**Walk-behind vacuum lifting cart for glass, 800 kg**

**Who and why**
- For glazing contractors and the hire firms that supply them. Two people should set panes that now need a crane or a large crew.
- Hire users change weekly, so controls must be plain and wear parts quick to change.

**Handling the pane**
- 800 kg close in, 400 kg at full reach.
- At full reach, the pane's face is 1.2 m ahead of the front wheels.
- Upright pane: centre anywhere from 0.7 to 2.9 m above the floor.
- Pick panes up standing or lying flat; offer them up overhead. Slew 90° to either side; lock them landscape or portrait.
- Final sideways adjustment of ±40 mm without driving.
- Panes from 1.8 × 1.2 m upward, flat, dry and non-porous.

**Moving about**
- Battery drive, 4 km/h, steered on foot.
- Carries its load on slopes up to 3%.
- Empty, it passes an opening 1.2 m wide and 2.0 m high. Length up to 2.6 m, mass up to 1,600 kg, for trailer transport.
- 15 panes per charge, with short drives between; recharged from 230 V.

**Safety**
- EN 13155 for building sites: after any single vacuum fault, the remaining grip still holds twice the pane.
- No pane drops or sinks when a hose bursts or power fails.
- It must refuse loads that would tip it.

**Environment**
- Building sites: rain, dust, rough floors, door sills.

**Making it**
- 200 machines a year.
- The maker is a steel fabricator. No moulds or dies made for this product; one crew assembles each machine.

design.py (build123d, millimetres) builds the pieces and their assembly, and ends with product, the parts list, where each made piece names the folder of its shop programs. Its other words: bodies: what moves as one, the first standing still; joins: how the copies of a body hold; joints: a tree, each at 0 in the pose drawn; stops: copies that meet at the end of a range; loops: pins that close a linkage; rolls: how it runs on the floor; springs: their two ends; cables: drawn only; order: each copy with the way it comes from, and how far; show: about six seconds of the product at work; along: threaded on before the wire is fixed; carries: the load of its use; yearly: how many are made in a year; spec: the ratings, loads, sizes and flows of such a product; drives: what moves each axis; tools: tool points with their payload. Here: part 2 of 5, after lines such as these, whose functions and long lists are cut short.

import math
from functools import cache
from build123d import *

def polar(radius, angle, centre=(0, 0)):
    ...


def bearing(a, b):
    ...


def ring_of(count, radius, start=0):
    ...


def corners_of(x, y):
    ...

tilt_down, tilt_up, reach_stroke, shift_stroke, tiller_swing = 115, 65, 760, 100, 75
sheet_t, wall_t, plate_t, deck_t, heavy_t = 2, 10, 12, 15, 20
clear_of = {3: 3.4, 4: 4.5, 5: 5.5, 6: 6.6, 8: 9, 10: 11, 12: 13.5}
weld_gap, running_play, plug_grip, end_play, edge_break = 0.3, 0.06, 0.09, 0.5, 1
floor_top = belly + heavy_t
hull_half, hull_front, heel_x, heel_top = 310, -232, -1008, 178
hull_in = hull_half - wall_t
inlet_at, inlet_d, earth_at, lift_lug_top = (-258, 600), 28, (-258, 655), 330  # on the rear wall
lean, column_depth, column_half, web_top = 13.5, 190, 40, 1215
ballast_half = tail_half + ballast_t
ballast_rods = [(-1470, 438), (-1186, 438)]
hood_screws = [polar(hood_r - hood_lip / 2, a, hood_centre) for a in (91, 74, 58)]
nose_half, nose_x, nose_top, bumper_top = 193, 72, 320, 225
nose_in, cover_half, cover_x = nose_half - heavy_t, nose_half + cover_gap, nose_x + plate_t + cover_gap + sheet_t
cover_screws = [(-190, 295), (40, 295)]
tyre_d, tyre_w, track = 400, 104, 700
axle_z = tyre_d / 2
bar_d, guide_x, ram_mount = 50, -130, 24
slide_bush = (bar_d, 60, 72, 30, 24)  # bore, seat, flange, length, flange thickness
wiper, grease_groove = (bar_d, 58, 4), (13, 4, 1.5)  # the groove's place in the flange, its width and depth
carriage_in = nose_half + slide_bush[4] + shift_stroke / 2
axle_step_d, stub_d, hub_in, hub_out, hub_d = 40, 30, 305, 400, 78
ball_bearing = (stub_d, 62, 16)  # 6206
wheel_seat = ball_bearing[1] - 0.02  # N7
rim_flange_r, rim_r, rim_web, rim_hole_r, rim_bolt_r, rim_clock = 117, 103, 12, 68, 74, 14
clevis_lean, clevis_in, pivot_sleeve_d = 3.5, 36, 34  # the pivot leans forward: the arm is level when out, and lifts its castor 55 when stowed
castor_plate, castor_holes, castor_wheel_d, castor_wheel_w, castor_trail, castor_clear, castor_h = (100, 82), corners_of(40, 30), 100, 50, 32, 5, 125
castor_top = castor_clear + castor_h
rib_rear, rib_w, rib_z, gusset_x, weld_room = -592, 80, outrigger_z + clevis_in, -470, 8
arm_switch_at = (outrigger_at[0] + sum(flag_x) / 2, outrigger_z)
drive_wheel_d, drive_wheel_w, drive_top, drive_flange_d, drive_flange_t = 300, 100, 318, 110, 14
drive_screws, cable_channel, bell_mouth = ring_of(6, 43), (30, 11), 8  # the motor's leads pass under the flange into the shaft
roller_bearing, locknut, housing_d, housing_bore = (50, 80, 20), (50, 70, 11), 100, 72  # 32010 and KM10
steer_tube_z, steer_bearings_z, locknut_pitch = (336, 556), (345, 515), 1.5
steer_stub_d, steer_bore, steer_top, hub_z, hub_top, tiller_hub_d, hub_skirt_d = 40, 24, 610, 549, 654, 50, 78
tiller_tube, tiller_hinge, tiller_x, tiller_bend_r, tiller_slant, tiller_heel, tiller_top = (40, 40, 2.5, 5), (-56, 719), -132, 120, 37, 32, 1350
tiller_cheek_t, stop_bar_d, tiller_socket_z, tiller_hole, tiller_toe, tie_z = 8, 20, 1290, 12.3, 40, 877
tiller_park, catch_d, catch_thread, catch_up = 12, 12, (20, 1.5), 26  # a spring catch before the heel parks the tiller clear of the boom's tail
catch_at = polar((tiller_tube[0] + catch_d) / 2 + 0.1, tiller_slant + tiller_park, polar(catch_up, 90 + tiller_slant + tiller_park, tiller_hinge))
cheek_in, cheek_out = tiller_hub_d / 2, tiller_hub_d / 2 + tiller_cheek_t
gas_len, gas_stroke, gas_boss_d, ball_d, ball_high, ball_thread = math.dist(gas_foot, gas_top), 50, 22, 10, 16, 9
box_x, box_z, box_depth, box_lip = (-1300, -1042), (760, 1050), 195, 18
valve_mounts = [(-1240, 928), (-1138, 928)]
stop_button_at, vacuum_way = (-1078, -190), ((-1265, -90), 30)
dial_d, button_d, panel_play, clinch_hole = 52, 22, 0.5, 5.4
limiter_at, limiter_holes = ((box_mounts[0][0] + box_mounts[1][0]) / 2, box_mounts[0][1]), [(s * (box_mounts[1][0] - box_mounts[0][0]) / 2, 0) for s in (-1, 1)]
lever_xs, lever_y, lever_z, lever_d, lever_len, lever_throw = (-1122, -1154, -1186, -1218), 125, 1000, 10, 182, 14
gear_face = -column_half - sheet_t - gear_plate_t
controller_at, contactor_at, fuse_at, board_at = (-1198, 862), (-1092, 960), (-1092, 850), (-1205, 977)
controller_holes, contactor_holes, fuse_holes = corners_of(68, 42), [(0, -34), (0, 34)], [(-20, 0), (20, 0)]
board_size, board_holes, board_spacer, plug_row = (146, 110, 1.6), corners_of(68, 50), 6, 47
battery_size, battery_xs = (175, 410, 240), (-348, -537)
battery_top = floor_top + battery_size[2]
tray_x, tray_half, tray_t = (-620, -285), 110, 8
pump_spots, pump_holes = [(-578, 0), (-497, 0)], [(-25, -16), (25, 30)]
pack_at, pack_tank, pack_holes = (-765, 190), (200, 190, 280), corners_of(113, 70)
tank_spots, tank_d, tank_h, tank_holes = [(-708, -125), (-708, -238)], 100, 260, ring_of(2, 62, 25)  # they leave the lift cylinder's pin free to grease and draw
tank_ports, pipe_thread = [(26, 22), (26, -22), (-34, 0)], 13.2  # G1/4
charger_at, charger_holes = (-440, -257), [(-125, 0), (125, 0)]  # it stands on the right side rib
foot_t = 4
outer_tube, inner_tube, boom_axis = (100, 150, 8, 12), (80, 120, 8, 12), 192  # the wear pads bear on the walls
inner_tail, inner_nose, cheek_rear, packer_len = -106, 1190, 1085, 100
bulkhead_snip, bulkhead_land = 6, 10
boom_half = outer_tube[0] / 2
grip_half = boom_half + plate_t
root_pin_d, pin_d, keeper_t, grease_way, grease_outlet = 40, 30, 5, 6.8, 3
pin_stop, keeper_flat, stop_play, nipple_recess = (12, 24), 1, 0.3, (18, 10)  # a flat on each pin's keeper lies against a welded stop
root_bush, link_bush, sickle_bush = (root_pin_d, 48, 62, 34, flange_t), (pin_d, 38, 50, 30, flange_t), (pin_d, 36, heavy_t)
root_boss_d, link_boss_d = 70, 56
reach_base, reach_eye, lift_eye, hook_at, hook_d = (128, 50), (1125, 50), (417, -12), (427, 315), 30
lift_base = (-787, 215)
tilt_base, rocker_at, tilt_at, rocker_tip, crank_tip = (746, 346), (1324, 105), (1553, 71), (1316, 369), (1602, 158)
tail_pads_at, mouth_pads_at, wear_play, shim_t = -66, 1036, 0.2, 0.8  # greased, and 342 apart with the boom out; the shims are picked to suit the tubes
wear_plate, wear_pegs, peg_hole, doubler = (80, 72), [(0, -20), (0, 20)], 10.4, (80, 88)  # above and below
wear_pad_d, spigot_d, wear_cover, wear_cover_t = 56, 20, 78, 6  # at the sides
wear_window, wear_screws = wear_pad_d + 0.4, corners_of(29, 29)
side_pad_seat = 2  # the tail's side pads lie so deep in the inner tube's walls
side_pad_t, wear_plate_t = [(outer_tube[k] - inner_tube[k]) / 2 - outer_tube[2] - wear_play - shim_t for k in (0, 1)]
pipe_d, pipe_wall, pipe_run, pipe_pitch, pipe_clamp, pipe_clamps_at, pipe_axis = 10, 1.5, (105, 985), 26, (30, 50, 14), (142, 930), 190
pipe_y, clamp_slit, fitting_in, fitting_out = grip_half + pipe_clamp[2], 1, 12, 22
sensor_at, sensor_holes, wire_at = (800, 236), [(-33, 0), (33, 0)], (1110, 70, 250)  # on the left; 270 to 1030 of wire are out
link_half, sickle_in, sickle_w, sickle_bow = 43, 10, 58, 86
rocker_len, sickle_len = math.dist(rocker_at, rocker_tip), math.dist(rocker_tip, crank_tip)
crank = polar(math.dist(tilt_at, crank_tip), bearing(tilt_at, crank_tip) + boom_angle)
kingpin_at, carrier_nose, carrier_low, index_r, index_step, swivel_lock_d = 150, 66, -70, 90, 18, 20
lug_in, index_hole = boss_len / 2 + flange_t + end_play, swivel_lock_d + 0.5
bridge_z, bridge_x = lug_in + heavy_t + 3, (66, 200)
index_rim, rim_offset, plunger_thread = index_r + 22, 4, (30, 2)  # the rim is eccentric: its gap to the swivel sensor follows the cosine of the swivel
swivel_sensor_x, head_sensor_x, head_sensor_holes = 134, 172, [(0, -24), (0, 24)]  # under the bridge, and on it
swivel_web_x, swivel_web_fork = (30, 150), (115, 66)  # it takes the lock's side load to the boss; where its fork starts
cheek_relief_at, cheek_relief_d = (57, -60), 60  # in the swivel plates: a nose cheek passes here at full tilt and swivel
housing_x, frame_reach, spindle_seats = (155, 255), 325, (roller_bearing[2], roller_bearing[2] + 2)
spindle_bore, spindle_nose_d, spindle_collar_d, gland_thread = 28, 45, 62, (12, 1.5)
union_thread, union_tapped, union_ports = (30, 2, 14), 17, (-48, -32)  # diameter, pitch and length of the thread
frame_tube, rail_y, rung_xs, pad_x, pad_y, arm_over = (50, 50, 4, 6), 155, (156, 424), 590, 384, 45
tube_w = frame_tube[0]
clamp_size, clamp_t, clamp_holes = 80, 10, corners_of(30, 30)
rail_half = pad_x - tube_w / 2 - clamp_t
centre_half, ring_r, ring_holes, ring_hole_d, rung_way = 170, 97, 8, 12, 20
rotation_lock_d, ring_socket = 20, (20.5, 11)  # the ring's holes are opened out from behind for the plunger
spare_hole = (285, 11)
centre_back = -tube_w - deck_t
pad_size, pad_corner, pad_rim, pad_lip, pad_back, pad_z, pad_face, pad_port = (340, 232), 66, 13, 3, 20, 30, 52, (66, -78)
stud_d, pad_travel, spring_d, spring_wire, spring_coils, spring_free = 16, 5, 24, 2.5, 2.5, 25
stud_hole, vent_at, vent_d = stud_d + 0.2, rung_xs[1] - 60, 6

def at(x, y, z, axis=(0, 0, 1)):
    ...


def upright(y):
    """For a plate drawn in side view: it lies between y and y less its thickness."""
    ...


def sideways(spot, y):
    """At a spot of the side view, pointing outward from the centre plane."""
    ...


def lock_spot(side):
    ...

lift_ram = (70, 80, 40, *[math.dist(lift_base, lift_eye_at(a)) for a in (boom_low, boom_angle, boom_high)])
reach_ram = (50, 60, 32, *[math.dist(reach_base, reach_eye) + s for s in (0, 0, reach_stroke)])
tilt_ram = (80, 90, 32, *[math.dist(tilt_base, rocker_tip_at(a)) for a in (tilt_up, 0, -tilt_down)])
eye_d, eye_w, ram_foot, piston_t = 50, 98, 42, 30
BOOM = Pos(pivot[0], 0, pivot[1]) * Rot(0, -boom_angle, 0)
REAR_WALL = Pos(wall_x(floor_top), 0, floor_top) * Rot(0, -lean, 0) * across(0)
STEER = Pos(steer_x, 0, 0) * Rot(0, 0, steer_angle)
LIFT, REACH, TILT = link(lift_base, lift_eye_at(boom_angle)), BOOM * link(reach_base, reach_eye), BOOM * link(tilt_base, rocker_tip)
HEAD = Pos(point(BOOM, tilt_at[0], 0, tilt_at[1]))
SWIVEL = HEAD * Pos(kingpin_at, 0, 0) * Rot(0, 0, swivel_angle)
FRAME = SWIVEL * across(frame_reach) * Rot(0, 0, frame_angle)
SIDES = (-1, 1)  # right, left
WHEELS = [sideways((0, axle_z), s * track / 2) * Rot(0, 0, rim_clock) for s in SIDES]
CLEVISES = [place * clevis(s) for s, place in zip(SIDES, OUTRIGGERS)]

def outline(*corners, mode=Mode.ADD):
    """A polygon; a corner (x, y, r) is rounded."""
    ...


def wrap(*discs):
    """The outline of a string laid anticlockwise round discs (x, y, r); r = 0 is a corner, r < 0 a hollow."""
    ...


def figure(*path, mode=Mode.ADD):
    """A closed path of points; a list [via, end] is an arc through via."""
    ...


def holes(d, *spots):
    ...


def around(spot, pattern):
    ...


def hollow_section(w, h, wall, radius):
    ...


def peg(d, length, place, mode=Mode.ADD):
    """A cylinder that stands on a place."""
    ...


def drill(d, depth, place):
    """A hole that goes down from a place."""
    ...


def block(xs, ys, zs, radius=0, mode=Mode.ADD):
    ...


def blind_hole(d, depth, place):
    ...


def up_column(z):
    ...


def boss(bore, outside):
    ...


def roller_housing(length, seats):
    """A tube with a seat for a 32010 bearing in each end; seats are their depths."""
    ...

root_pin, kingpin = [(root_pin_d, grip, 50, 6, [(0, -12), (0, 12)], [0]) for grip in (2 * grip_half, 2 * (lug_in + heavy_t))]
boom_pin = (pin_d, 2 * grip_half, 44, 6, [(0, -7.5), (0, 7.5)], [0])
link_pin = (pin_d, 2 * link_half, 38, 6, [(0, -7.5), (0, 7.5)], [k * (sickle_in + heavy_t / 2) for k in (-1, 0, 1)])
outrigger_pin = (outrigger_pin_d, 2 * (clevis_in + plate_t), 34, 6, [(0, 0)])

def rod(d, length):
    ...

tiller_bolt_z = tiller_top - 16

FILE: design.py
def make_lift_plate():
    with BuildPart() as part:
        with BuildSketch():
            wrap((*lift_eye, 38), (538, 112, 10), (542, 212, 10), (*hook_at, 32), (370, 252, 10), (361, 135, 10))
            holes(pin_d, lift_eye)
            holes(hook_d + 0.3, hook_at)
        extrude(amount=plate_t)
    return part.part


def make_hook_bar():
    return rod(hook_d, 2 * grip_half)


def clamp_pad(thickness):
    with BuildPart() as part:
        with BuildSketch():
            RectangleRounded(pipe_clamp[0] + 6, pipe_clamp[1] + 6, 4)
            holes(6, (0, 0))
        extrude(amount=thickness)
    return part.part


def make_clamp_pad():
    return clamp_pad(plate_t)


def make_tall_clamp_pad():
    return clamp_pad(heavy_t)


def make_sensor_pad():
    with BuildPart() as part:
        with BuildSketch():
            RectangleRounded(82, 34, 4)
            holes(5, *sensor_holes)
        extrude(amount=wall_t)
    return part.part


def make_wire_lug():  # stands out from the left nose cheek
    out = wire_at[1] - grip_half
    with BuildPart() as part:
        with BuildSketch():
            wrap((-15, 0, 0), (15, 0, 0), (0, out, 7.5))
            holes(keeper_t, (0, out))
        extrude(amount=keeper_t)
    return part.part


def make_pipe():
    with BuildPart() as part:
        with BuildSketch(Plane.YZ.offset(pipe_run[0])):
            Circle(pipe_d / 2)
            holes(pipe_d - 2 * pipe_wall, (0, 0))
        extrude(amount=pipe_run[1] - pipe_run[0])
    return part.part


def make_wear_cover():
    with BuildPart() as part:
        with BuildSketch():
            RectangleRounded(wear_cover, wear_cover, 8)
            holes(clear_of[6], *wear_screws)
        extrude(amount=wear_cover_t)
    return part.part


def pegged_plate(size, hole, thickness):
    with BuildPart() as part:
        with BuildSketch():
            RectangleRounded(*size, 4)
            holes(hole, *wear_pegs)
        extrude(amount=thickness)
    return part.part


def make_mouth_doubler():
    return pegged_plate(doubler, 10, plate_t)


def make_wear_plate():
    return pegged_plate(wear_plate, peg_hole, wear_plate_t)


def make_wear_plate_shim():
    return pegged_plate(wear_plate, peg_hole, shim_t)


def make_side_shim():
    with BuildPart() as part:
        with BuildSketch():
            Circle(wear_pad_d / 2)
            holes(spigot_d + 0.2, (0, 0))
        extrude(amount=shim_t)
    return part.part


def wear_pad(thickness, spigot=0):
    r = wear_pad_d / 2
    with BuildPart() as part:
        with BuildSketch(Plane.XZ):
            foot = [(0, -spigot), (spigot_d / 2 - 0.6, -spigot), (spigot_d / 2 - 0.1, 0.5 - spigot), (spigot_d / 2 - 0.1, 0)] if spigot else [(0, 0)]
            outline(*foot, (r, 0), (r, thickness - 1), (r - 1, thickness), (0, thickness))
        revolve(axis=Axis.Z)
    return part.part


def make_mouth_side_pad():
    return wear_pad(outer_tube[2] + side_pad_t)


def make_tail_side_pad():
    return wear_pad(side_pad_seat + side_pad_t, inner_tube[2] - side_pad_seat)


# Inner boom and tilt gear
def make_inner_boom():
    with BuildPart() as part:
        with BuildSketch(Plane.YZ.offset(inner_tail)):
            hollow_section(*inner_tube)
        extrude(amount=inner_nose - inner_tail)
        drill(spigot_d, inner_tube[0], sideways((tail_pads_at, 0), inner_tube[0] / 2))
        for side in SIDES:
            drill(wear_window, side_pad_seat, sideways((tail_pads_at, 0), side * inner_tube[0] / 2))
        for x, y in wear_pegs:
            drill(6, inner_tube[1], Pos(tail_pads_at + x, y, inner_tube[1] / 2))
    return part.part


def make_bulkhead():  # fillets of 8 are laid from the tube's open end; the snipped corners vent and drain it
    with BuildPart() as part:
        with BuildSketch() as section:
            Rectangle(*[side - 2 * inner_tube[2] - weld_gap for side in inner_tube[:2]])
            chamfer(section.vertices(), bulkhead_snip)
        extrude(amount=plate_t)
    return part.part


def make_packer():
    with BuildPart() as part:
        with BuildSketch():
            Rectangle(packer_len, inner_tube[1])
        extrude(amount=(outer_tube[0] - inner_tube[0]) / 2)
    return part.part


def make_nose_cheek():
    with BuildPart() as part:
        with BuildSketch():
            wrap((*tilt_at, 46), (1140, 342, 40), (800, 342, 40), (682, 354, 14), (682, 326, 14), (cheek_rear - 30, 282, -30), (cheek_rear + 40, reach_eye[1], 40))
            holes(pin_d, tilt_base, rocker_at, tilt_at, reach_eye)
        extrude(amount=plate_t)
    return part.part


def make_link_boss():
    return boss(link_bush[1], link_boss_d)


def make_rocker_plate():
    with BuildPart() as part:
        with BuildSketch():
            wrap((0, 0, 40), (rocker_len, 0, 28))
            holes(link_boss_d + weld_gap, (0, 0))
            holes(pin_d, (rocker_len, 0))
        extrude(amount=plate_t)
    return part.part


def make_sickle_plate():
    with BuildPart() as part:
        with BuildSketch():
            SlotArc(Edge.make_three_point_arc((0, 0), (sickle_len / 2, sickle_bow), (sickle_len, 0)), sickle_w)
            holes(sickle_bush[1], (0, 0), (sickle_len, 0))
        extrude(amount=heavy_t)
    return part.part


def make_carrier_side():
    with BuildPart() as part:
        with BuildSketch():
            wrap((-10, carrier_low + 30, 30), (carrier_nose, carrier_low, 0), (carrier_nose, 70, 0), (*crank, 30), (-5, 88, 24), (0, 0, 44))
            holes(link_boss_d + weld_gap, (0, 0))
            holes(pin_d, crank)
        extrude(amount=plate_t)
    return part.part


def make_carrier_front():
    with BuildPart() as part:
        with BuildSketch():
            Rectangle(2 * (boom_half - 1), -2 * carrier_low)
        extrude(amount=deck_t)
    return part.part


lug_root = carrier_nose + deck_t - kingpin_at


def make_lower_lug():
    with BuildPart() as part:
        with BuildSketch():
            wrap((lug_root, boom_half - 1, 0), (lug_root, 1 - boom_half, 0), (0, 0, boom_half - 1))
            holes(root_pin_d, (0, 0))
        extrude(amount=heavy_t)
    return part.part


def make_index_lug():
    w, (right, front, left) = boom_half - 1, [polar(index_rim, a, (rim_offset, 0)) for a in (-104, 0, 104)]
    with BuildPart() as part:
        with BuildSketch():
            figure((lug_root, w), (lug_root, -w), (-48, -w), right, [front, left], (-48, w))
            holes(root_pin_d, (0, 0))
            holes(index_hole, *[polar(index_r, a) for a in range(-90, 91, index_step)])
        extrude(amount=heavy_t)
    return part.part


# Swivel
def make_swivel_boss():
    return boss(root_bush[1], housing_d)


def make_swivel_plate():
    low, hook = 42, index_r + 28
    with BuildPart() as part:
        with BuildSketch():
            outline((-12, -low), (housing_x[1] - 8, -low), (housing_x[1] - 8, low), (bridge_x[1] + 30, low), (bridge_x[1], bridge_z), (hook, bridge_z), (hook, low, 5), (-12, low))
            holes(44, (98, 0))
            holes(cheek_relief_d, cheek_relief_at)
        extrude(amount=plate_t)
    return part.part


def make_swivel_web():  # the fork leaves the swivel sensor its way in from below
    (rear, front), (start, wide) = swivel_web_x, swivel_web_fork
    with BuildPart() as part:
        with BuildSketch():
            outline((rear, -housing_d / 2), (front, -housing_d / 2), (front, -wide / 2), (start, -wide / 2, 8), (start, wide / 2, 8), (front, wide / 2), (front, housing_d / 2), (rear, housing_d / 2))
            holes(housing_d + weld_gap, (0, 0))
        extrude(amount=wall_t)
    return part.part


def make_swivel_bridge():
    half = housing_d / 2 + plate_t
    with BuildPart() as part:
        with BuildSketch():
            wrap((bridge_x[1], -half, 0), (bridge_x[1], half, 0), (index_r + 20, half, 0), (index_r, 0, index_r - bridge_x[0]), (index_r + 20, -half, 0))
            holes(plunger_thread[0], (index_r, 0))
            holes(5, *[hole for x in (swivel_sensor_x, head_sensor_x) for hole in around((x, 0), head_sensor_holes)])
        extrude(amount=heavy_t)
    return part.part


def make_spindle_housing():
    return roller_housing(housing_x[1] - housing_x[0], spindle_seats)


def make_plunger_lug():
    with BuildPart() as part:
        with BuildSketch():
            wrap((44, 0, 0), (-44, 0, 0), (0, -ring_r, 30))
            holes(housing_d + weld_gap, (0, 0))
            holes(plunger_thread[0], (0, -ring_r))
        extrude(amount=heavy_t)
    return part.part


# Pad frame
def frame_bar(x0, x1, through=(), crosswise=(), vented=False):
    """A length of frame tube along x with its front face at z = 0."""
    with BuildPart() as part:
        with BuildSketch(Plane((x0, 0, -tube_w / 2), (0, 1, 0), (1, 0, 0))):
            hollow_section(*frame_tube)
        extrude(amount=x1 - x0)
        for x in through:
            drill(stud_hole, tube_w, at(x, 0, 0))
        for x, d in crosswise:
            drill(d, tube_w, sideways((x, -tube_w / 2), tube_w / 2))
        if vented:
            drill(vent_d, frame_tube[2], at(vent_at, 0, -tube_w, (0, 0, -1)))
    return part.part


def make_rail():
    return frame_bar(-rail_half, rail_half, vented=True)


def make_rung():
    return frame_bar(tube_w / 2 - rail_y, rail_y - tube_w / 2, crosswise=[(0, rung_way)])


def make_middle_arm():
    return frame_bar(rail_y + tube_w / 2, pad_y + arm_over, [pad_y], [spare_hole])


def make_crossbar():
    return frame_bar(-pad_y - arm_over, pad_y + arm_over, [-pad_y, pad_y], [(k * spare_hole[0], spare_hole[1]) for k in (-1, 0, 1)])


def clamp_plate(hole):
    with BuildPart() as part:
        with BuildSketch():
            RectangleRounded(clamp_size, clamp_size, 6)
            holes(hole, *clamp_holes)
        extrude(amount=clamp_t)
    return part.part


def make_rail_flange():
    return clamp_plate(8)


def make_clamp_plate():
    return clamp_plate(clear_of[8])


def make_centre_plate():
    with BuildPart() as part:
        with BuildSketch():
            RectangleRounded(2 * centre_half, 2 * centre_half, 12)
            holes(spindle_nose_d + weld_gap, (0, 0))
            holes(ring_hole_d, *ring_of(ring_holes, ring_r))
        extrude(amount=deck_t)
        for x, y in ring_of(ring_holes, ring_r):
            blind_hole(*ring_socket, at(x, y, 0, (0, 0, -1)))
    return part.part


spindle_shoulder = housing_x[1] - spindle_seats[1] + roller_bearing[2] - frame_reach
spindle_nut = housing_x[0] - frame_reach
spindle_end, spindle_thread_end = spindle_nut - locknut[2] - 4, spindle_nut + 2


def make_spindle():
    seat, nose, collar, c = roller_bearing[0] / 2, spindle_nose_d / 2, spindle_collar_d / 2, edge_break
    with BuildPart() as part:
        with BuildSketch(Plane.XZ):
            outline((spindle_bore / 2, spindle_end), (seat - c, spindle_end), (seat, spindle_end + c), (seat, spindle_shoulder), (collar, spindle_shoulder), (collar, centre_back),
                    (nose, centre_back), (nose, 0), (spindle_bore / 2, 0))
        revolve(axis=Axis.Z)
        drill(union_thread[0], union_tapped, at(0, 0, spindle_end, (0, 0, -1)))
        drill(gland_thread[0], spindle_nose_d, at(nose, 0, -tube_w / 2, (1, 0, 0)))
    return part.part


def make_pad_spring():
    with BuildPart() as part:
        with BuildSketch():
            Circle(spring_d / 2)
            holes(spring_d - 2 * spring_wire, (0, 0))
        extrude(amount=pad_back)
    return part.part


# Standard parts
hex_of = {6: (10, 4), 8: (13, 5.3), 10: (16, 6.4), 12: (18, 7.5), 16: (24, 10)}


def hexagon(flats, height, place=Pos()):
    add(Solid.extrude(Face(Wire.make_polygon(ring_of(6, flats / math.sqrt(3)))), (0, 0, height)).moved(place))


@cache
def hex_bolt(d, length):  # ISO 4017
    with BuildPart() as part:
        hexagon(*hex_of[d])
        peg(d, length, Pos(0, 0, -length))
    return part.part


@cache
def cap_screw(d, length):  # ISO 4762
    with BuildPart() as part:
        peg({3: 5.5, 5: 8.5, 6: 10, 8: 13, 10: 16}[d], d, Pos())
        peg(d, length, Pos(0, 0, -length))
    return part.part


@cache
def button_screw(d, length):  # ISO 7380
    r, high = {4: 3.8, 6: 5.25, 8: 7}[d], 0.55 * d
    with BuildPart() as part:
        with BuildSketch(Plane.XZ):
            figure((0, -length), (d / 2, -length), (d / 2, 0), (r, 0), (r, 0.15 * high), [(0.75 * r, 0.65 * high), (0.4 * r, high)], (0, high))
        revolve(axis=Axis.Z)
    return part.part


@cache
def sunk_screw(d, length):  # ISO 10642
    with BuildPart() as part:
        with BuildSketch(Plane.XZ):
            outline((0, -length), (d / 2, -length), (d / 2, -0.62 * d), (1.12 * d, 0), (0, 0))
        revolve(axis=Axis.Z)
    return part.part


def make_tail_peg():  # DIN 7984 M6 x 10: its low head stays under the wear plate's face
    with BuildPart() as part:
        peg(10, 4, Pos())
        peg(6, 10, Pos(0, 0, -10))
    return part.part


def set_screw(d, length):  # ISO 4026
    with BuildPart() as part:
        peg(d, length, Pos(0, 0, -length))
    return part.part


def nut(d, height):
    with BuildPart() as part:
        hexagon(hex_of[d][0], height)
        drill(d, height, Pos(0, 0, height))
    return part.part


def lock_nut(d):  # ISO 7040
    body, high = {8: (6.8, 9.2), 10: (8.4, 11.4), 12: (10.8, 14.4), 16: (14.8, 19.6)}[d]
    with BuildPart() as part:
        peg(0.9 * hex_of[d][0], high, Pos())
        drill(d, high, Pos(0, 0, high))
        add(nut(d, body))
    return part.part


def ring(bore, outside, height):
    with BuildPart() as part:
        with BuildSketch():
            Circle(outside / 2)
            holes(bore, (0, 0))
        extrude(amount=height)
    return part.part


def turned(*profile):
    with BuildPart() as part:
        with BuildSketch(Plane.XZ):
            outline(*profile)
        revolve(axis=Axis.Z)
    return part.part


def inner_ring(bore, outside, width):
    a, b, z = bore / 2, bore / 2 + 0.18 * (outside - bore), width / 4
    return turned((a, 0), (b, 0), (b, z), (b - 2, z), (b - 2, 3 * z), (b, 3 * z), (b, width), (a, width))


def outer_ring(bore, outside, width):  # with the rolling elements and seals
    a, b, c, z = bore / 2 + 0.18 * (outside - bore) + 0.02, outside / 2 - 4, outside / 2, width / 4
    return turned((a, 0.8), (b, 0.8), (b, 0), (c, 0), (c, width), (b, width), (b, width - 0.8), (a, width - 0.8),
                  (a, 3 * z - 0.02), (a - 2, 3 * z - 0.02), (a - 2, z + 0.02), (a, z + 0.02))


def make_clinch_nut():  # M4
    return turned((2, -0.9), (clinch_hole / 2, -0.9), (clinch_hole / 2, 0), (3.95, 0), (3.95, 2), (2, 2))


def make_grease_nipple():  # DIN 71412 M8
    with BuildPart() as part:
        peg(8, 5.5, Pos(0, 0, -5.5))
        hexagon(9, 3)
        add(turned((0, 3), (2.2, 3), (2.2, 6), (3.2, 7.5), (2, 10), (0, 10)))
    return part.part


def make_hose_gland():
    with BuildPart() as part:
        peg(gland_thread[0], 7, Pos(0, 0, -7))
        hexagon(15, 5)
        peg(11, 9, Pos(0, 0, 5))
        hexagon(14, 10, Pos(0, 0, 12))
        drill(6, 29, Pos(0, 0, 22))
    return part.part


def make_banjo():  # with its hollow bolt; the hose leaves along x
    with BuildPart() as part:
        peg(pipe_thread, 10, Pos(0, 0, -10))
        peg(20, 2 * banjo_z, Pos())
        hexagon(19, 6, Pos(0, 0, 2 * banjo_z))
        peg(9, 24, at(0, 0, banjo_z, (1, 0, 0)))
        peg(14, banjo_len - 22, at(22, 0, banjo_z, (1, 0, 0)))
    return part.part


def make_cable_tie():  # round the tiller and the cable on its front
    half = tiller_tube[0] / 2 - tiller_tube[3]
    with BuildPart() as part:
        with BuildSketch():
            wrap(*[(x, y, tiller_tube[3] + 1.2) for x, y in corners_of(half, half)[:2]], (26, 0, 5.2), *[(x, y, tiller_tube[3] + 1.2) for x, y in corners_of(half, half)[2:]])
            offset(amount=-1.2, mode=Mode.SUBTRACT)
        extrude(amount=8)
    return part.part


def make_locknut():
    with BuildPart() as part:
        with BuildSketch():
            Circle(locknut[1] / 2)
            holes(locknut[0], (0, 0))
            with PolarLocations(locknut[1] / 2, 4):
                Rectangle(5, 6, mode=Mode.SUBTRACT)
        extrude(amount=locknut[2])
    return part.part


def make_tube_plug():
    inside = tube_w - 2 * frame_tube[2] + plug_grip
    with BuildPart() as part:
        block((-tube_w / 2, tube_w / 2), (-tube_w / 2, tube_w / 2), (0, 4), frame_tube[3])
        block((-inside / 2, inside / 2), (-inside / 2, inside / 2), (-14, 0), 3)
        block((3 - inside / 2, inside / 2 - 3), (3 - inside / 2, inside / 2 - 3), (-14, 0), 2, Mode.SUBTRACT)
    return part.part


def make_spindle_cap():
    r = (spindle_bore + plug_grip) / 2
    return turned((0, -10), (r, -10), (r, 0), (spindle_nose_d / 2, 0), (spindle_nose_d / 2, 6), (17, 6), (17, 3), (0, 3))


def grommet(hole, wall):  # the wall lies below z = 0
    r = hole / 2
    return turned((r - 2.5, 2), (r + 3, 2), (r + 3, 0), (r, 0), (r, -wall), (r + 1, -wall), (r - 0.5, -wall - 2), (r - 2.5, -wall - 2))


def edge_trim(size):  # round a window in sheet that lies below z = 0
    with BuildPart() as part:
        for z, high, lap in ((0, 2, 4), (-sheet_t, sheet_t, 0), (-sheet_t - 2, 2, 1)):
            with BuildSketch(Plane.XY.offset(z)):
                RectangleRounded(size[0] + 2 * lap, size[1] + 2 * lap, 12 + lap)
                RectangleRounded(size[0] - 4, size[1] - 4, 10, mode=Mode.SUBTRACT)
            extrude(amount=high)
    return part.part


def make_pipe_clamp():  # one half of a twin clamp
    x, y, high = pipe_clamp
    with BuildPart() as part:
        block((-x / 2, x / 2), (-y / 2, y / 2), (0, high - clamp_slit / 2), 3)
        drill(clear_of[6], high, Pos(0, 0, high))
        for side in SIDES:
            drill(pipe_d, x, at(x / 2, side * pipe_pitch / 2, high, (1, 0, 0)))
    return part.part


def pipe_fitting(flats, nuts):  # the pipe ends at z = 0
    with BuildPart() as part:
        peg(15, fitting_in + fitting_out, Pos(0, 0, -fitting_in))
        for z in nuts:
            hexagon(flats, 13, Pos(0, 0, z))
        drill(pipe_d, fitting_in, Pos())
        drill(pipe_d - 2 * pipe_wall, fitting_out, Pos(0, 0, fitting_out))
    return part.part


# Wheels: the axis is z, the outer side +z
def make_tyre():
    r, half, lugs = tyre_d / 2, tyre_w / 2, 36
    side = [(rim_r, half - 12), (rim_flange_r + 1, half - 12), (rim_flange_r + 1, half - 4), (158, half, 60), (r - 8, half - 5), (r, half - 16, 8)]
    with BuildPart() as part:
        with BuildSketch(Plane.XZ):
            outline(*[(a, -b, *c) for a, b, *c in side], *[(r - deep, z + dz) for z in (-14, 14) for deep, dz in ((0, -3), (7, -2), (7, 2), (0, 3))], *side[::-1])
        revolve(axis=Axis.Z)
        for sign in SIDES:
            with BuildSketch(Plane.XY.offset(sign * 15)):
                with PolarLocations(r, lugs, start_angle=sign * 90 / lugs):
                    Rectangle(20, 9)
            extrude(amount=sign * half, mode=Mode.SUBTRACT)
    return part.part


def make_rim():
    low, high, seat, wide = hub_in - track / 2, hub_out - track / 2, wheel_seat / 2, tyre_w / 2 - 12
    dish = [(rim_r - 15, rim_web / 2), (rim_r - 4, 16, 6), (rim_r - 4, wide + 4, 5), (rim_flange_r - 4, wide + 4), (rim_flange_r - 3, wide + 10), (rim_flange_r, wide + 10), (rim_flange_r, wide), (rim_r, wide)]
    with BuildPart() as part:
        with BuildSketch(Plane.XZ):
            outline((hub_d / 2, rim_web / 2), *dish, *[(a, -b, *c) for a, b, *c in dish[::-1]], (hub_d / 2, -rim_web / 2), (hub_d / 2, low), (seat, low), (seat, low + ball_bearing[2]),
                    (seat - 3, low + ball_bearing[2]), (seat - 3, high - ball_bearing[2]), (seat, high - ball_bearing[2]), (seat, high), (hub_d / 2, high))
        revolve(axis=Axis.Z)
        with BuildSketch():
            with Locations(*ring_of(6, rim_hole_r)):
                Circle(14)
            with Locations(*ring_of(6, rim_bolt_r, 30)):
                Circle(4)
        extrude(amount=rim_web, both=True, mode=Mode.SUBTRACT)
    return part.part

def make_castor_top():  # hangs below z = 0
    with BuildPart() as part:
        with BuildSketch(Plane.XY.offset(-foot_t)):
            RectangleRounded(*castor_plate, 8)
            holes(clear_of[8], *castor_holes)
        extrude(amount=foot_t)
        peg(66, 8, Pos(0, 0, -foot_t - 8))
        peg(16, 12, Pos(0, 0, -24))
        peg(26, 2, Pos(0, 0, -26))
    return part.part


castor_axle = (-castor_trail, castor_clear + castor_wheel_d / 2 - castor_top)


def make_castor_fork():
    inside = castor_wheel_w / 2 + 2
    with BuildPart() as part:
        with BuildSketch(Plane.XZ):
            wrap((*castor_axle, 14), (28, -34, 0), (28, -20, 0), (-32, -20, 0))
        extrude(amount=inside + 5, both=True)
        block((-60, 40), (-inside, inside), (-120, -23.9), mode=Mode.SUBTRACT)
        peg(72, 11.8, Pos(0, 0, -23.9))
        drill(16.1, 12, Pos(0, 0, -12))
        peg(12, 2 * inside + 12, at(castor_axle[0], -inside - 6, castor_axle[1], (0, 1, 0)))
        block((-82, -30), (-12, 12), (-23, -20))  # brake pedal
    return part.part


def make_castor_wheel():
    r, w = castor_wheel_d / 2, castor_wheel_w / 2
    half = [(6.05, w + 1.8), (16, w + 1.8), (18, 14), (r - 14, 14), (r - 12, w), (r, w, 6)]
    return turned(*half, *[(a, -b, *c) for a, b, *c in half[::-1]])


drive_axle_z, motor_out, brake_out = drive_wheel_d / 2, 160, 190
brake_screws = around((-8, drive_axle_z - 4), ring_of(3, 40, 20))


def make_drive_unit():  # gear case, motor and brake, in the steering frame
    face = drive_wheel_w / 2 + 4
    with BuildPart() as part:
        with BuildSketch(Plane.XZ.offset(face)):
            wrap((0, drive_axle_z, 104), (62, drive_top, 0), (-72, drive_top, 0))
        extrude(amount=30)
        block((-72, 62), (-face, drive_flange_d / 2 + 2), (drive_wheel_d + 3, drive_top))
        peg(184, motor_out - face, sideways((0, drive_axle_z), -face))
        peg(148, brake_out - face, sideways((0, drive_axle_z), -face))
        fillet(part.edges().filter_by(GeomType.CIRCLE).filter_by(lambda e: e.arc_center.Y < 1 - motor_out and (e.radius > 90 or e.arc_center.Y < 1 - brake_out)), 8)
        block((-48, 28), (10 - motor_out, -face), (drive_axle_z + 70, drive_axle_z + 108), 4)  # terminal box
        for x in (-32, -10, 12):
            peg(10, 8, sideways((x, drive_axle_z + 98), 10 - motor_out))
        for spot in around((0, drive_axle_z), ring_of(6, 98)):  # the screws of the motor's flange
            peg(8.5, 5, sideways(spot, -face - 30))
        block((-cable_channel[0] / 2, cable_channel[0] / 2), (-motor_out, steer_bore / 2), (drive_top - cable_channel[1], drive_top), mode=Mode.SUBTRACT)
        peg(60, 2 * face, at(0, -face, drive_axle_z, (0, 1, 0)))  # hub
        peg(80, 5, sideways((0, drive_axle_z), face - 3.8))
        for spot in brake_screws:
            drill(5, 16, sideways(spot, -brake_out))
        for x, y in drive_screws:
            drill(8, 15, at(x, y, drive_top))
    return part.part


def make_drive_wheel():
    r, w = drive_wheel_d / 2, drive_wheel_w / 2
    half = [(30.05, w), (48, w), (52, w - 22), (r - 38, w - 22), (r - 34, w), (r - 6, w), (r, w - 12, 10)]
    return turned(*half, *[(a, -b, *c) for a, b, *c in half[::-1]])


# Tiller head: x from the tiller's axis, z from the mouth of its socket
head_rows = [(0, -26, 26, 27), (35, -28, 36, 30), (85, -27, 52, 46), (150, -22, 60, 50), (195, -27, 61, 48), (226, -24, 59, 44)]  # z, rear, front, half width
head_boss, nut_sunk, horn_x, horn_zs = (-29, 42), 2, 16, (76, 96)
grip_d, grip_z, grip_y, throttle_at, throttle_y = 32, 148, (32, 53), (12, 186), 52


def lofted(rows, roundness=0.42):
    with BuildPart() as part:
        for z, x0, x1, half in rows:
            with BuildSketch(Plane.XY.offset(z)):
                with Locations(((x0 + x1) / 2, 0)):
                    RectangleRounded(x1 - x0, 2 * half, roundness * min(x1 - x0, 2 * half) if z else 10)
        loft()
    return part.part


def make_horn_button():  # pressed from either side
    with BuildPart() as part:
        with BuildSketch(Plane.XZ):
            SlotOverall(34, 10, rotation=25)
        extrude(amount=head_rows[2][3] + 4, both=True)
    return part.part


def make_tiller_head():
    bolt = tiller_bolt_z - tiller_socket_z
    with BuildPart() as part:
        add(lofted(head_rows))
        peg(20, head_boss[1] - head_boss[0], at(head_boss[0], 0, bolt, (1, 0, 0)))
        peg(26, 2 * grip_y[0], at(2, -grip_y[0], 14, (0, 1, 0)))
        peg(36, 2 * grip_y[1], at(12, -grip_y[1], grip_z, (0, 1, 0)))
        peg(22, 2 * throttle_y, at(throttle_at[0], -throttle_y, throttle_at[1], (0, 1, 0)))
        for z in horn_zs:
            add(make_horn_button().moved(Pos(horn_x, 0, z)), mode=Mode.SUBTRACT)
        block((-20.2, 20.2), (-20.2, 20.2), (0, tiller_top - tiller_socket_z), 4, Mode.SUBTRACT)
        drill(clear_of[8], head_boss[1] - head_boss[0], at(head_boss[1], 0, bolt, (1, 0, 0)))
        drill(16.5, nut_sunk + 4, at(head_boss[1] + 4, 0, bolt, (1, 0, 0)))
    return part.part


def make_left_grip():
    loop = [(12, 30, grip_z), (10, 110, grip_z), (-12, 170, grip_z - 22), (-26, 176, 70), (-8, 116, 24), (2, 20, 10)]
    with BuildPart() as part:
        with BuildLine() as path:
            Spline(*loop, tangents=((0, 1, 0), (0, -1, 0)))
        with BuildSketch(Plane(loop[0], z_dir=(0, 1, 0))):
            Circle(grip_d / 2)
        sweep(path=path.line)
        block((-60, 60), (0, grip_y[0]), (-10, 70), mode=Mode.SUBTRACT)
        block((-60, 60), (0, grip_y[1]), (100, 200), mode=Mode.SUBTRACT)
    return part.part


def make_right_grip():
    with BuildPart() as part:
        add(make_left_grip())
        mirror(about=Plane.XZ, mode=Mode.REPLACE)
    return part.part


def make_belly_button():
    z, x0, x1, half = head_rows[-1]
    return lofted([(z, x0 - 2, x1 + 4, half + 2), (z + 9, x0 + 2, x1 + 4, half + 2), (z + 18, x0 + 18, x1 - 4, half - 8)])


def make_throttle():  # a butterfly; its axis is z
    with BuildPart() as part:
        with BuildSketch():
            wrap((-30, 6, 7), (0, -2, 15), (30, 6, 7), (0, 26, -14))
        extrude(amount=26)
    return part.part


# Gas spring: the ball at its foot is the origin, and it runs along x
def ball_socket(x):
    peg(16, 12, at(x, -4, 0, (0, 1, 0)))
    add(Solid.make_sphere(ball_d / 2 + 0.05).moved(Pos(x, 0, 0)), mode=Mode.SUBTRACT)
    peg(ball_d - 1, 4, at(x, -4, 0, (0, 1, 0)), Mode.SUBTRACT)


gas_piston = 18 + gas_stroke + 8


def make_gas_spring_rod():
    with BuildPart() as part:
        peg(10, 12, along(6))
        ball_socket(0)
        peg(6, gas_piston - 18, along(18))
        peg(12.4, 6, along(gas_piston))
    return part.part


def make_gas_spring_tube():
    start = gas_piston - 10
    with BuildPart() as part:
        peg(10, 12, along(gas_len - 18))
        ball_socket(gas_len)
        peg(15, gas_len - 18 - start, along(start))
        peg(12.5, gas_stroke + 6, along(gas_piston - 3), Mode.SUBTRACT)
        peg(6.1, 10, along(start), Mode.SUBTRACT)
    return part.part


def make_ball_stud():
    with BuildPart() as part:
        peg(8, ball_thread, Pos(0, 0, -ball_thread))
        hexagon(13, 5)
        peg(7, ball_high - 5, Pos(0, 0, 5))
        add(Solid.make_sphere(ball_d / 2).moved(Pos(0, 0, ball_high)))
    return part.part


# Cylinders: the base pin is the origin, the rod runs along x
def along(x):
    return at(x, 0, 0, (1, 0, 0))


def eye(x, bore, width, d=eye_d):
    peg(d, width, at(x, -width / 2, 0, (0, 1, 0)))
    drill(bore, width, at(x, width / 2, 0, (0, 1, 0)))


def barrel_end(ram, neck):
    return ram[3] - neck


def barrel(ram, neck):
    bore, outside, rod_d, shut, _, full = ram
    end = barrel_end(ram, neck)
    peg(36, ram_foot, along(0))
    peg(outside, end - ram_foot + 14, along(ram_foot - 14))
    eye(0, pin_d, eye_w)
    peg(bore, full - shut + piston_t, along(ram_foot), Mode.SUBTRACT)
    peg(rod_d + 0.1, end - ram_foot, along(ram_foot), Mode.SUBTRACT)


def piston_rod(ram):
    bore, _, rod_d, shut, drawn, _ = ram
    peg(bore - 0.1, piston_t, along(ram_foot + drawn - shut))
    peg(rod_d, shut - ram_foot - 38, along(ram_foot + drawn - shut))


lift_neck, reach_neck, tilt_neck = 70, 95, 42
lift_ports, reach_ports, tilt_ports = (110, barrel_end(lift_ram, lift_neck) - 52), (110, 150), (58, 335)
lift_boss, tilt_boss, banjo_z, banjo_len, overload_port = 60, 64, 8, 56, (lift_ports[0], 24, -58)
tilt_bosses = [Pos(x, y, tilt_boss) * Rot(0, 0, splay) for x, y, splay in zip(tilt_ports, (12, -12), (5, 10))]
# Each tilt port feeds its chamber through a counterbalance cartridge in a block on the barrel's left; two steel tubes cross the pilots
tilt_ends = (ram_foot, ram_foot + piston_t + tilt_ram[5] - tilt_ram[3])  # of the bore
holding_at, holding_size, oil_way, pilot_d, pilots = (35, 47), (16, 30), 5, 6, [polar(49, a) for a in (25, 72)]
holding_seats = [at(x - out * 24, *holding_at, (-out, 0, 0)) for x, out in zip(tilt_ports, SIDES)]


def make_lift_barrel():  # its ports face -z, which is forward
    end = barrel_end(lift_ram, lift_neck)
    with BuildPart() as part:
        barrel(lift_ram, lift_neck)
        add(ring(lift_ram[1], lift_ram[1] + 6, 26).moved(along(end - 26)))
        block((lift_ports[0] - 30, lift_ports[0] + 30), (-24, 24), (-78, -37))  # counterbalance valve
        drill(pipe_thread, 12, at(*overload_port, (0, 1, 0)))
        peg(22, lift_boss - 37, at(lift_ports[1], 0, -37, (0, 0, -1)))
        drill(pipe_thread, 12, at(lift_ports[1], 0, -lift_boss, (0, 0, -1)))
    return part.part


def make_overload_switch():
    with BuildPart() as part:
        peg(pipe_thread, 10, Pos(0, 0, -10))
        hexagon(24, 18)
        peg(22, 20, Pos(0, 0, 18))
    return part.part


def make_lift_rod():
    with BuildPart() as part:
        piston_rod(lift_ram)
    return part.part


def make_lift_rod_eye():
    with BuildPart() as part:
        peg(48, lift_neck - 2, along(lift_ram[4] - lift_neck + 2))
        eye(lift_ram[4], pin_d, eye_w)
        drill(lift_ram[2], lift_neck, along(lift_ram[4] - 38))
    return part.part


def make_reach_barrel():
    with BuildPart() as part:
        barrel(reach_ram, reach_neck)
        block((reach_ports[0] - 18, reach_ports[1] + 18), (27, 48), (-20, 20))  # holding valve
    return part.part


def make_reach_rod():
    with BuildPart() as part:
        piston_rod(reach_ram)
        peg(40, 50, along(reach_ram[4] - 50))
        eye(reach_ram[4], pin_d, eye_w)
    return part.part


def make_tilt_barrel():
    (y, z), (rear, front) = holding_at, [seat.position.X for seat in holding_seats]
    with BuildPart() as part:
        for port, seat, end, out in zip(tilt_bosses, holding_seats, tilt_ends, SIDES):
            peg(22, tilt_boss - 40, port * Pos(0, 0, 40 - tilt_boss))
            block(sorted((seat.position.X, end + out * 8)), (port.position.Y, boom_half - 2), (16, z + 12))
        for spot in pilots:
            peg(pilot_d, front - rear, at(rear, *spot, (1, 0, 0)))
        barrel(tilt_ram, tilt_neck)
        for port, seat, end in zip(tilt_bosses, holding_seats, tilt_ends):  # from the port to the cartridge's side, and from its nose to the chamber
            drill(pipe_thread, 12, port)
            drill(oil_way, tilt_boss - z + oil_way / 2, port)
            drill(oil_way, y - port.position.Y, at(port.position.X, y, z, (0, 1, 0)))
            drill(*holding_size, seat)
            drill(oil_way, abs(end - seat.position.X) + 3, seat)
            drill(oil_way, math.hypot(y, z) - tilt_ram[0] / 2 + oil_way, at(end, y, z, (0, y, z)))
    return part.part


def make_holding_valve():
    with BuildPart() as part:
        peg(*holding_size, Pos(0, 0, -holding_size[1]))
        hexagon(19, 18)
        peg(10, 14, Pos(0, 0, 18))  # setting screw
    return part.part


def make_tilt_rod():
    with BuildPart() as part:
        piston_rod(tilt_ram)
        block((tilt_ram[4] - 40, tilt_ram[4]), (0.5 - sickle_in, sickle_in - 0.5), (-17, 17))
        eye(tilt_ram[4], pin_d, 2 * sickle_in - 1, 56)
    return part.part


shift_len, shift_tail = shift_stroke + piston_t + 50, deck_t + 23


def make_shift_barrel():  # flange face at z = 0
    with BuildPart() as part:
        block((-33, 33), (-33, 33), (-18, 0), 8)
        peg(50, shift_len, Pos(0, 0, -shift_len))
        drill(40, shift_stroke + piston_t, Pos(0, 0, -35))
        drill(22.1, 35, Pos())
        for x, y in corners_of(ram_mount, ram_mount):
            drill(8, 18, Pos(x, y))
    return part.part


def make_shift_rod():
    piston, shoulder = -35 - shift_stroke / 2 - piston_t, carriage_in - nose_in
    return turned((0, piston), (19.95, piston), (19.95, piston + piston_t), (11, piston + piston_t), (11, shoulder), (8, shoulder), (8, shoulder + shift_tail), (0, shoulder + shift_tail))


# Index plungers: the thread lies below z = 0
def plunger_body(pin_size, thread, length, stroke):
    with BuildPart() as part:
        peg(thread, length, Pos(0, 0, -length))
        hexagon(thread + 6, stroke + 14)
        drill(pin_size + 0.1, length + stroke + 14, Pos(0, 0, stroke + 14))
        drill(pin_size + 5, stroke + 5, Pos(0, 0, stroke + 9))
    return part.part


def plunger_pin(pin_size, length, stroke):
    """Fully in; drawn back by its stroke, its tip is flush with the body."""
    r, tip, neck = pin_size / 2, -length - stroke, stroke + 15
    return turned((0, tip), (r - 1, tip), (r, tip + 1), (r, 4), (r + 2, 4), (r + 2, 9), (r, 9), (r, neck), (r + 4, neck), (r + 4, neck + 10), (20, neck + 16, 3), (20, neck + 28, 6), (0, neck + 28))


swivel_stroke, rotation_stroke, rotation_drawn, catch_stroke, catch_drawn = 18, 12, 10, 12, 9
plunger_lug_x = housing_x[1] - 4 - heavy_t
swivel_nose, rotation_nose = heavy_t + 1.5, frame_reach + centre_back - plunger_lug_x - (rotation_stroke - rotation_drawn)
catch_nose = cheek_out - tiller_tube[1] / 2 - (catch_stroke - catch_drawn)


def make_tiller_catch():
    with BuildPart() as part:
        add(plunger_body(catch_d, catch_thread[0], catch_nose, catch_stroke))
        peg(8, 14, at(12, 0, 13, (1, 0, 0)))  # its switch closes with the pin home
    return part.part


# Rotary union for both vacuum circuits: its shoulder is at z = 0
def make_union_rotor():
    with BuildPart() as part:
        add(turned((0, -61), (13, -61), (13, -58), (10, -58), (10, 0), (union_thread[0] / 2, 0), (union_thread[0] / 2, union_thread[2]), (0, union_thread[2])))
        hexagon(36, 8, Pos(0, 0, -8))
    return part.part


def make_union_stator():
    with BuildPart() as part:
        peg(44, 49.8, Pos(0, 0, -57.9))
        block((0.2 - housing_d / 2, housing_d / 2 - 0.2), (-28, 28), (-16, -12))  # torque arm, between the swivel plates
        for z in union_ports:
            peg(12, 36, at(0, 0, z, (0, -1, 0)))
        drill(20.1, 60, Pos())
    return part.part


# Suction pads
def pad_outline(inset, mode=Mode.ADD):
    RectangleRounded(pad_size[0] - 2 * inset, pad_size[1] - 2 * inset, pad_corner - inset, mode=mode)


def make_pad_plate():
    with BuildPart() as part:
        with BuildSketch(Plane.XY.offset(pad_z)):
            pad_outline(pad_rim)
        extrude(amount=12)
        peg(60, pad_z - pad_back, Pos(0, 0, pad_back))
        add(ring(spring_d + 3, 36, pad_back - pad_travel).moved(Pos(0, 0, pad_travel)))  # ends the travel before the spring is solid
        for side in SIDES:  # two guides straddle the arm
            block(sorted((side * (tube_w / 2 + 0.4), side * (tube_w / 2 + 7))), (-25, 25), (-14, pad_z))
        drill(12, 20, at(0, 0, pad_back, (0, 0, -1)))
        peg(16, 20, at(*pad_port, pad_z, (0, 0, -1)))
        drill(5, 36, at(*pad_port, pad_z + 12))
    return part.part


def make_pad_seal():  # its face is dished, so that it seals on the lip at its outer edge
    with BuildPart() as part:
        with BuildSketch(Plane.XY.offset(pad_z - 2)):
            pad_outline(5)
        extrude(amount=12)
        with BuildSketch(Plane.XY.offset(pad_z + 10)):
            pad_outline(0)
        extrude(amount=pad_face - pad_z - 10)
        fillet(part.edges().group_by(Axis.Z)[-1], pad_lip - 0.5)
        for z, inset in ((pad_face - 5, pad_rim), (pad_face, pad_lip)):
            with BuildSketch(Plane.XY.offset(z)):
                pad_outline(inset)
        loft(ruled=True, mode=Mode.SUBTRACT)
        with BuildSketch(Plane.XY.offset(pad_back)):
            pad_outline(pad_rim)
        extrude(amount=pad_face, mode=Mode.SUBTRACT)
    return part.part


def make_pad_face():
    studs = [(22 * i + 11 * (j % 2), 20 * j) for j in range(-4, 5) for i in range(-7, 7)]
    studs = [s for s in studs if math.dist(s, pad_port) > 18 and abs(s[0]) < 146 and abs(s[0]) + abs(s[1]) < 206]
    with BuildPart() as part:
        with BuildSketch(Plane.XY.offset(pad_z + 12)):
            pad_outline(pad_rim)
            holes(20, pad_port)
        extrude(amount=5)
        with BuildSketch(Plane.XY.offset(pad_z + 17)):
            with Locations(*studs):
                Circle(3)
        extrude(amount=2)
    return part.part


def make_pad_stud():  # ISO 7379 shoulder screw
    return turned((0, -tube_w - 11), (12, -tube_w - 11), (12, -tube_w), (stud_d / 2, -tube_w), (stud_d / 2, pad_back), (6, pad_back), (6, pad_back + 18), (0, pad_back + 18))


# Supply, hydraulics and vacuum
battery_posts, earth_washer_t, earth_lug_t = [(0, -170), (0, 170)], 0.7, 0.8


def foot(xs, ys, screw, spots):
    block(xs, ys, (0, foot_t), 4)
    for x, y in spots:
        drill(clear_of[screw], foot_t, Pos(x, y, foot_t))


def make_battery():
    x, y, high = battery_size
    with BuildPart() as part:
        block((-x / 2, x / 2), (-y / 2, y / 2), (0, high), 8)
        for spot in battery_posts:
            peg(22, 20, Pos(*spot, high))
    return part.part


def make_battery_fuse():  # clamps on the plus post
    with BuildPart() as part:
        add(ring(22, 34, 18).moved(Pos(0, 0, 2)))
        block((-18, 18), (-24, 18), (20, 42), 4)
        peg(12, 10, Pos(0, 0, 42))
    return part.part


def make_earth_lug():
    with BuildPart() as part:
        add(ring(6.4, 12, earth_lug_t))
        block((-2.5, 2.5), (5, 12), (0, earth_lug_t))
        peg(5, 10, at(0, 11, 2.5, (0, 1, 0)))
    return part.part


def make_charger():
    with BuildPart() as part:
        foot((-138, 138), (-36, 36), 8, charger_holes)
        block((-110, 110), (-36, 36), (foot_t, 150), 6)
        for y in range(-24, 25, 12):
            block((-95, 60), (y - 2, y + 2), (150, 162))
        block((70, 102), (-14, 14), (150, 160))  # mains socket
    return part.part


pack_top = foot_t + pack_tank[2]


def make_power_pack():
    x, y, _ = pack_tank
    with BuildPart() as part:
        foot((-x / 2 - 25, x / 2 + 25), (-y / 2, y / 2), 8, pack_holes)
        block((-x / 2, x / 2), (-y / 2, y / 2), (foot_t, pack_top), 18)
        block((4 - x / 2, x / 2 - 4), (4 - y / 2, y / 2 - 4), (foot_t + 3, pack_top - 4), 14, Mode.SUBTRACT)  # oil tank
        peg(70, 90, Pos(10, -10, pack_top - 94))  # gear pump
        peg(24, 170, Pos(10, -10, pack_top - 264))  # suction pipe and strainer
        block((-50, 70), (-70, 50), (pack_top, pack_top + 56), 8)  # manifold with relief and check valve
        peg(114, 170, Pos(10, -10, pack_top + 56))  # motor
        peg(48, 62, Pos(10, -86, pack_top + 110))  # start solenoid
        peg(44, 24, Pos(62, 68, pack_top))  # filler
    return part.part


def make_vacuum_pump():
    with BuildPart() as part:
        foot((-33, 33), (-42, 42), 5, pump_holes)
        block((-17, 17), (-60, -5), (foot_t, 30))
        block((-30, 30), (-92, -38), (14, 80), 6)  # crank case
        block((-34, 34), (-99, -31), (80, 98), 14)  # cylinder head
        for x, y in around((0, -65), corners_of(25, 25)):
            peg(7, 3, Pos(x, y, 98))
        peg(12, 14, Pos(0, -65, 98))
        peg(36, 120, at(0, -38, 44, (0, 1, 0)))  # motor
    return part.part


tank_top = foot_t + tank_h


def make_vacuum_tank():
    with BuildPart() as part:
        with BuildSketch():
            SlotOverall(150, 44, rotation=bearing(*tank_holes))
            holes(clear_of[8], *tank_holes)
        extrude(amount=foot_t)
        peg(tank_d, tank_h, Pos(0, 0, foot_t))
        drill(tank_d - 5, tank_h - 15, Pos(0, 0, tank_top - 12))
        for x, y in tank_ports:
            drill(pipe_thread, 12, Pos(x, y, tank_top))
    return part.part


def make_check_valve():
    with BuildPart() as part:
        peg(pipe_thread, 10, Pos(0, 0, -10))
        hexagon(17, 34)
        peg(14, 14, Pos(0, 0, 34))
    return part.part


def make_vacuum_switch():
    with BuildPart() as part:
        peg(pipe_thread, 10, Pos(0, 0, -10))
        hexagon(17, 10)
        peg(28, 42, Pos(0, 0, 10))
        block((-22, 22), (-9, 9), (52, 76))  # microswitch
    return part.part


def make_release_valve():
    with BuildPart() as part:
        peg(pipe_thread, 10, Pos(0, 0, -10))
        hexagon(17, 8)
        block((-14, 14), (-14, 14), (8, 48), 2)
        for side in SIDES:  # one coil grips, the other releases
            block((-12, 12), sorted((14 * side, 46 * side)), (14, 42), 3)
        drill(pipe_thread, 12, Pos(0, 0, 48))
    return part.part


def make_filter():  # in line, so that it unscrews where it stands
    with BuildPart() as part:
        peg(pipe_thread, 10, Pos(0, 0, -10))
        hexagon(19, 6)
        peg(28, 42, Pos(0, 0, 6))
        peg(14, filter_h - 48, Pos(0, 0, 48))
    return part.part


filter_h, unloader_at = 60, (-1240, 80)
valve_z, valve_face = (850, 1010), lever_y + 22
valve_ports = (905, 950)


def make_valve():
    with BuildPart() as part:
        block((lever_xs[-1] - 40, lever_xs[0] + 36), (column_half + sheet_t, valve_face - 46), (valve_z[0], valve_z[1] - 40))
        block((lever_xs[-1] - 40, lever_xs[0] + 36), (valve_face - 46, valve_face), (valve_z[0] + 35, valve_z[1] - 40))
        for x in lever_xs:
            block((x - 13, x + 13), (lever_y - 18, lever_y + 18), (valve_z[1] - 40, valve_z[1]))  # lever box
            block((x - 8.1, x + 8.1), (lever_y - 13, lever_y + 13), (lever_z - 13, valve_z[1]), mode=Mode.SUBTRACT)
            peg(6, 26, at(x - 13, lever_y, lever_z, (1, 0, 0)))
            peg(24, 36, Pos(x, lever_y, valve_z[0]))  # centring spring
            block((x - 12, x + 12), (lever_y - 12, lever_y + 12), (valve_z[0] - 22, valve_z[0]), 3)  # a microswitch for each way
        peg(36, 46, Pos(*unloader_at, valve_z[1] - 40))  # coil of the unloader
        for x, z in valve_mounts:
            drill(clear_of[8], valve_face, sideways((x, z), valve_face))
    return part.part


def make_spool_rocker():
    with BuildPart() as part:
        peg(20, 16, along(-8))
        peg(15, 22, Pos())
        drill(6.1, 16, along(8))
        drill(lever_d, 16, Pos(0, 0, 22))
    return part.part


def make_lever():
    with BuildPart() as part:
        peg(lever_d, lever_len - 52, Pos(0, 0, 10))
    return part.part


def make_lever_knob():
    with BuildPart() as part:
        add(turned((0, -10), (8, -10), (11, 28, 10), (9, 42, 6), (0, 42)).moved(Pos(0, 0, lever_len - 44) * Rot(0, 14, 0)))
        add(make_lever(), mode=Mode.SUBTRACT)
    return part.part


# Electrics: each stands on z = 0
def make_controller():
    with BuildPart() as part:
        foot((-75, 75), (-50, 50), 5, controller_holes)
        block((-61, 61), (-50, 50), (foot_t, 42), 6)
        for x in (-44, -22, 0, 22, 44):
            peg(12, 12, Pos(x, -32, 42))  # power studs
        block((-40, 10), (26, 42), (42, 52))  # signal socket
    return part.part


def make_load_limiter():
    with BuildPart() as part:
        foot((-57, 57), (-42, 20), 8, limiter_holes)
        block((-38, 38), (-42, 20), (foot_t, 36), 5)
        block((-32, 32), (-6, 12), (36, 46))  # socket
    return part.part


def make_boom_sensor():  # the wire leaves along x
    with BuildPart() as part:
        foot((-41, 41), (-17, 17), 5, sensor_holes)
        block((-25, 25), (-25, 25), (foot_t, 54), 6)
        peg(9, 8, at(24, sensor_at[1] - wire_at[2], wire_at[1] - boom_half - wall_t, (1, 0, 0)))
    return part.part


def head_sensor(half, high):
    with BuildPart() as part:
        foot((-14, 14), (-30, 30), 5, head_sensor_holes)
        block((-half, half), (-16, 16), (0, high), 2)
    return part.part


def make_swivel_sensor():  # its face stands 2 to 6 off the index lug's rim
    return head_sensor(swivel_sensor_x - index_rim - rim_offset - 2, 21)


def make_head_sensor():
    return head_sensor(20, 24)


def make_contactor():
    with BuildPart() as part:
        foot((-18, 18), (-42, 42), 5, contactor_holes)
        block((-22, 22), (-26, 26), (foot_t, 62), 5)
        for y in (-14, 14):
            peg(10, 14, Pos(0, y, 62))
    return part.part


def make_fuse():
    with BuildPart() as part:
        foot((-27, 27), (-34, 34), 5, fuse_holes)
        block((-12, 12), (-34, 34), (foot_t, 28), 3)
        for y in (-24, 24):
            peg(10, 14, Pos(0, y, 28))
    return part.part


def panel_part(d, depth, *bezel):
    """Its threaded barrel goes through the panel, below z = 0."""
    return turned((0, -depth), (d / 2, -depth), (d / 2, 0), *bezel, (0, bezel[-1][1]))


def make_release_button():  # the button lies sunk in its shroud
    with BuildPart() as part:
        add(panel_part(button_d, 36, (18, 0), (18, 20)))
        drill(30, 11, Pos(0, 0, 20))
    return part.part


def make_stop_switch():
    with BuildPart() as part:
        add(panel_part(button_d, 50, (14, 0), (14, 3), (10, 3), (10, 16)))
        drill(8.1, 20, Pos(0, 0, 16))
        drill(12, 9, Pos(0, 0, 5))
    return part.part


def make_stop_knob():
    return turned((0, 2), (5.5, 2), (5.5, 5), (4, 5), (4, 22), (13, 22), (14, 40), (27, 42, 2), (27, 52, 6), (0, 56))


def make_branch():  # push-in manifold, one in and three out
    with BuildPart() as part:
        peg(12, 38, along(-19))
        for y in (-11, 11):
            peg(11.5, 17, at(2, y, 0, (1, 0, 0)))
        block((-2, 8), (-11, 11), (-5, 5))
        drill(6, 38, along(19))
    return part.part


def both_ends(frame, spot, y):
    return [frame * sideways(spot, side * y) for side in SIDES]


def far_end(place, size):
    return place * at(0, 0, -size[1] - end_play, (0, 0, -1))


def keeper_screws(pins):
    return [far_end(place, size) * Pos(x, y, keeper_t) for place, size in pins for x, y in size[4]]


def beside_keeper(place, size):
    return far_end(place, size) * Pos(size[0] / 2 + keeper_flat + stop_play, 0, -end_play)


def pin_at(frame, spot, toward, size):
    """A pin with its head on the right, and its keeper's flat toward that bearing of the side view."""
    return frame * upright(-size[1] / 2) * Pos(*spot) * Rot(0, 0, toward), size


def on_floor(spot):
    return Pos(*spot, floor_top)


def on_gear_plate(spot):
    return upright(gear_face) * Pos(*spot)


def on_panel(spot):
    return at(box_x[0], *spot, (-1, 0, 0))


def behind(place):
    return place * at(0, 0, -sheet_t, (0, 0, -1))


def footed(place, pattern):
    return [place * Pos(x, y, foot_t) for x, y in pattern]


WORLD = Pos()
BIG_PINS = [pin_at(BOOM, (0, 0), 90, root_pin), (HEAD * Pos(kingpin_at, 0, lug_in + heavy_t) * Rot(0, 0, 180), kingpin)]
BOOM_PINS = [pin_at(WORLD, lift_base, 180, boom_pin),
             *[pin_at(BOOM, spot, toward, boom_pin) for spot, toward in ((reach_base, 180), (lift_eye, 90), (reach_eye, 90), (tilt_base, 0), (rocker_at, 90), (tilt_at, 180))]]
LINK_PINS = [pin_at(BOOM, spot, bearing(spot, root), link_pin) for spot, root in ((rocker_tip, rocker_at), (crank_tip, tilt_at))]
OUTRIGGER_PINS = [(place * Pos(0, 0, clevis_in + plate_t), outrigger_pin) for place in CLEVISES]
LOCK_PINS = [place * lock_spot(s) for s, (place, _) in zip(SIDES, OUTRIGGER_PINS)]
SLIDES = [Location(Plane((x, s * nose_half, axle_z), (0, 0, 1), (0, s, 0))) for x in (0, guide_x) for s in SIDES]  # their grease nipples point up
COVER_SEATS = [sideways(spot, s * half) for half, spots in ((hull_half, hood_screws), (nose_half, cover_screws)) for s in SIDES for spot in spots]
GREASED = [*[place * Pos(0, 0, keeper_t - nipple_recess[1] * (size is link_pin)) for place, size in BOOM_PINS + BIG_PINS + LINK_PINS],
           *[place * at(slide_bush[2] / 2, 0, grease_groove[0], (1, 0, 0)) for place in SLIDES]]
BALLAST_ENDS = [place for spot in ballast_rods for place in both_ends(WORLD, spot, ballast_half)]
HUB_ENDS = both_ends(WORLD, (0, axle_z), hub_out)
WHEEL_BEARINGS = [place * Pos(0, 0, y - track / 2) for place in WHEELS for y in (hub_in, hub_out - ball_bearing[2])]
ROLLERS = [*[STEER * Pos(0, 0, z) for z in steer_bearings_z], *[FRAME * Pos(0, 0, z) for z in (spindle_nut, spindle_shoulder - roller_bearing[2])]]
GRIP = STEER * Pos(tiller_x, 0, tiller_socket_z)
PUMPS = [Pos(*spot, battery_top + tray_t) for spot in pump_spots]
TANKS = [on_floor(spot) for spot in tank_spots]
PORTS = [[place * Pos(*port, tank_top) for place in TANKS] for port in tank_ports]
LEVERS = [Pos(x, lever_y, lever_z) for x in lever_xs]
STOP = Pos(*stop_button_at, box_z[1])
BOARD = on_gear_plate(board_at) * Pos(0, 0, board_spacer)
SWIVEL_LOCK, ROTATION_LOCK = SWIVEL * Pos(index_r, 0, bridge_z + heavy_t), SWIVEL * at(plunger_lug_x, 0, -ring_r, (-1, 0, 0))
BRANCHES = [FRAME * Rot(0, 0, turn) * Pos(290, 0, -tube_w / 2) for turn in (180, 0)]
CATCH = STEER * sideways(catch_at, cheek_out)
SWIVEL_SENSOR, HEAD_SENSOR = SWIVEL * at(swivel_sensor_x, 0, bridge_z, (0, 0, -1)), SWIVEL * Pos(head_sensor_x, 0, bridge_z + heavy_t)
ARM_SWITCHES = [place * Rot(180, 0, 0) for place in both_ends(WORLD, arm_switch_at, hull_in)]  # on the inside of the hull, pointing inward
CHARGER = Pos(*charger_at, rib_z + deck_t)
INLET = REAR_WALL * Pos(inlet_at[0], up_column(inlet_at[1]))
EARTH = REAR_WALL * Pos(earth_at[0], up_column(earth_at[1]), wall_t) * Rot(0, 0, -90)
OVERLOAD = LIFT * at(*overload_port, (0, 1, 0))
BANJOS = [LIFT * Pos(lift_ports[1], 0, -lift_boss) * Rot(0, 180, 0), *[TILT * place for place in tilt_bosses]]
LIMITER, SENSOR = sideways(limiter_at, column_half + sheet_t), BOOM * sideways(sensor_at, boom_half + wall_t)
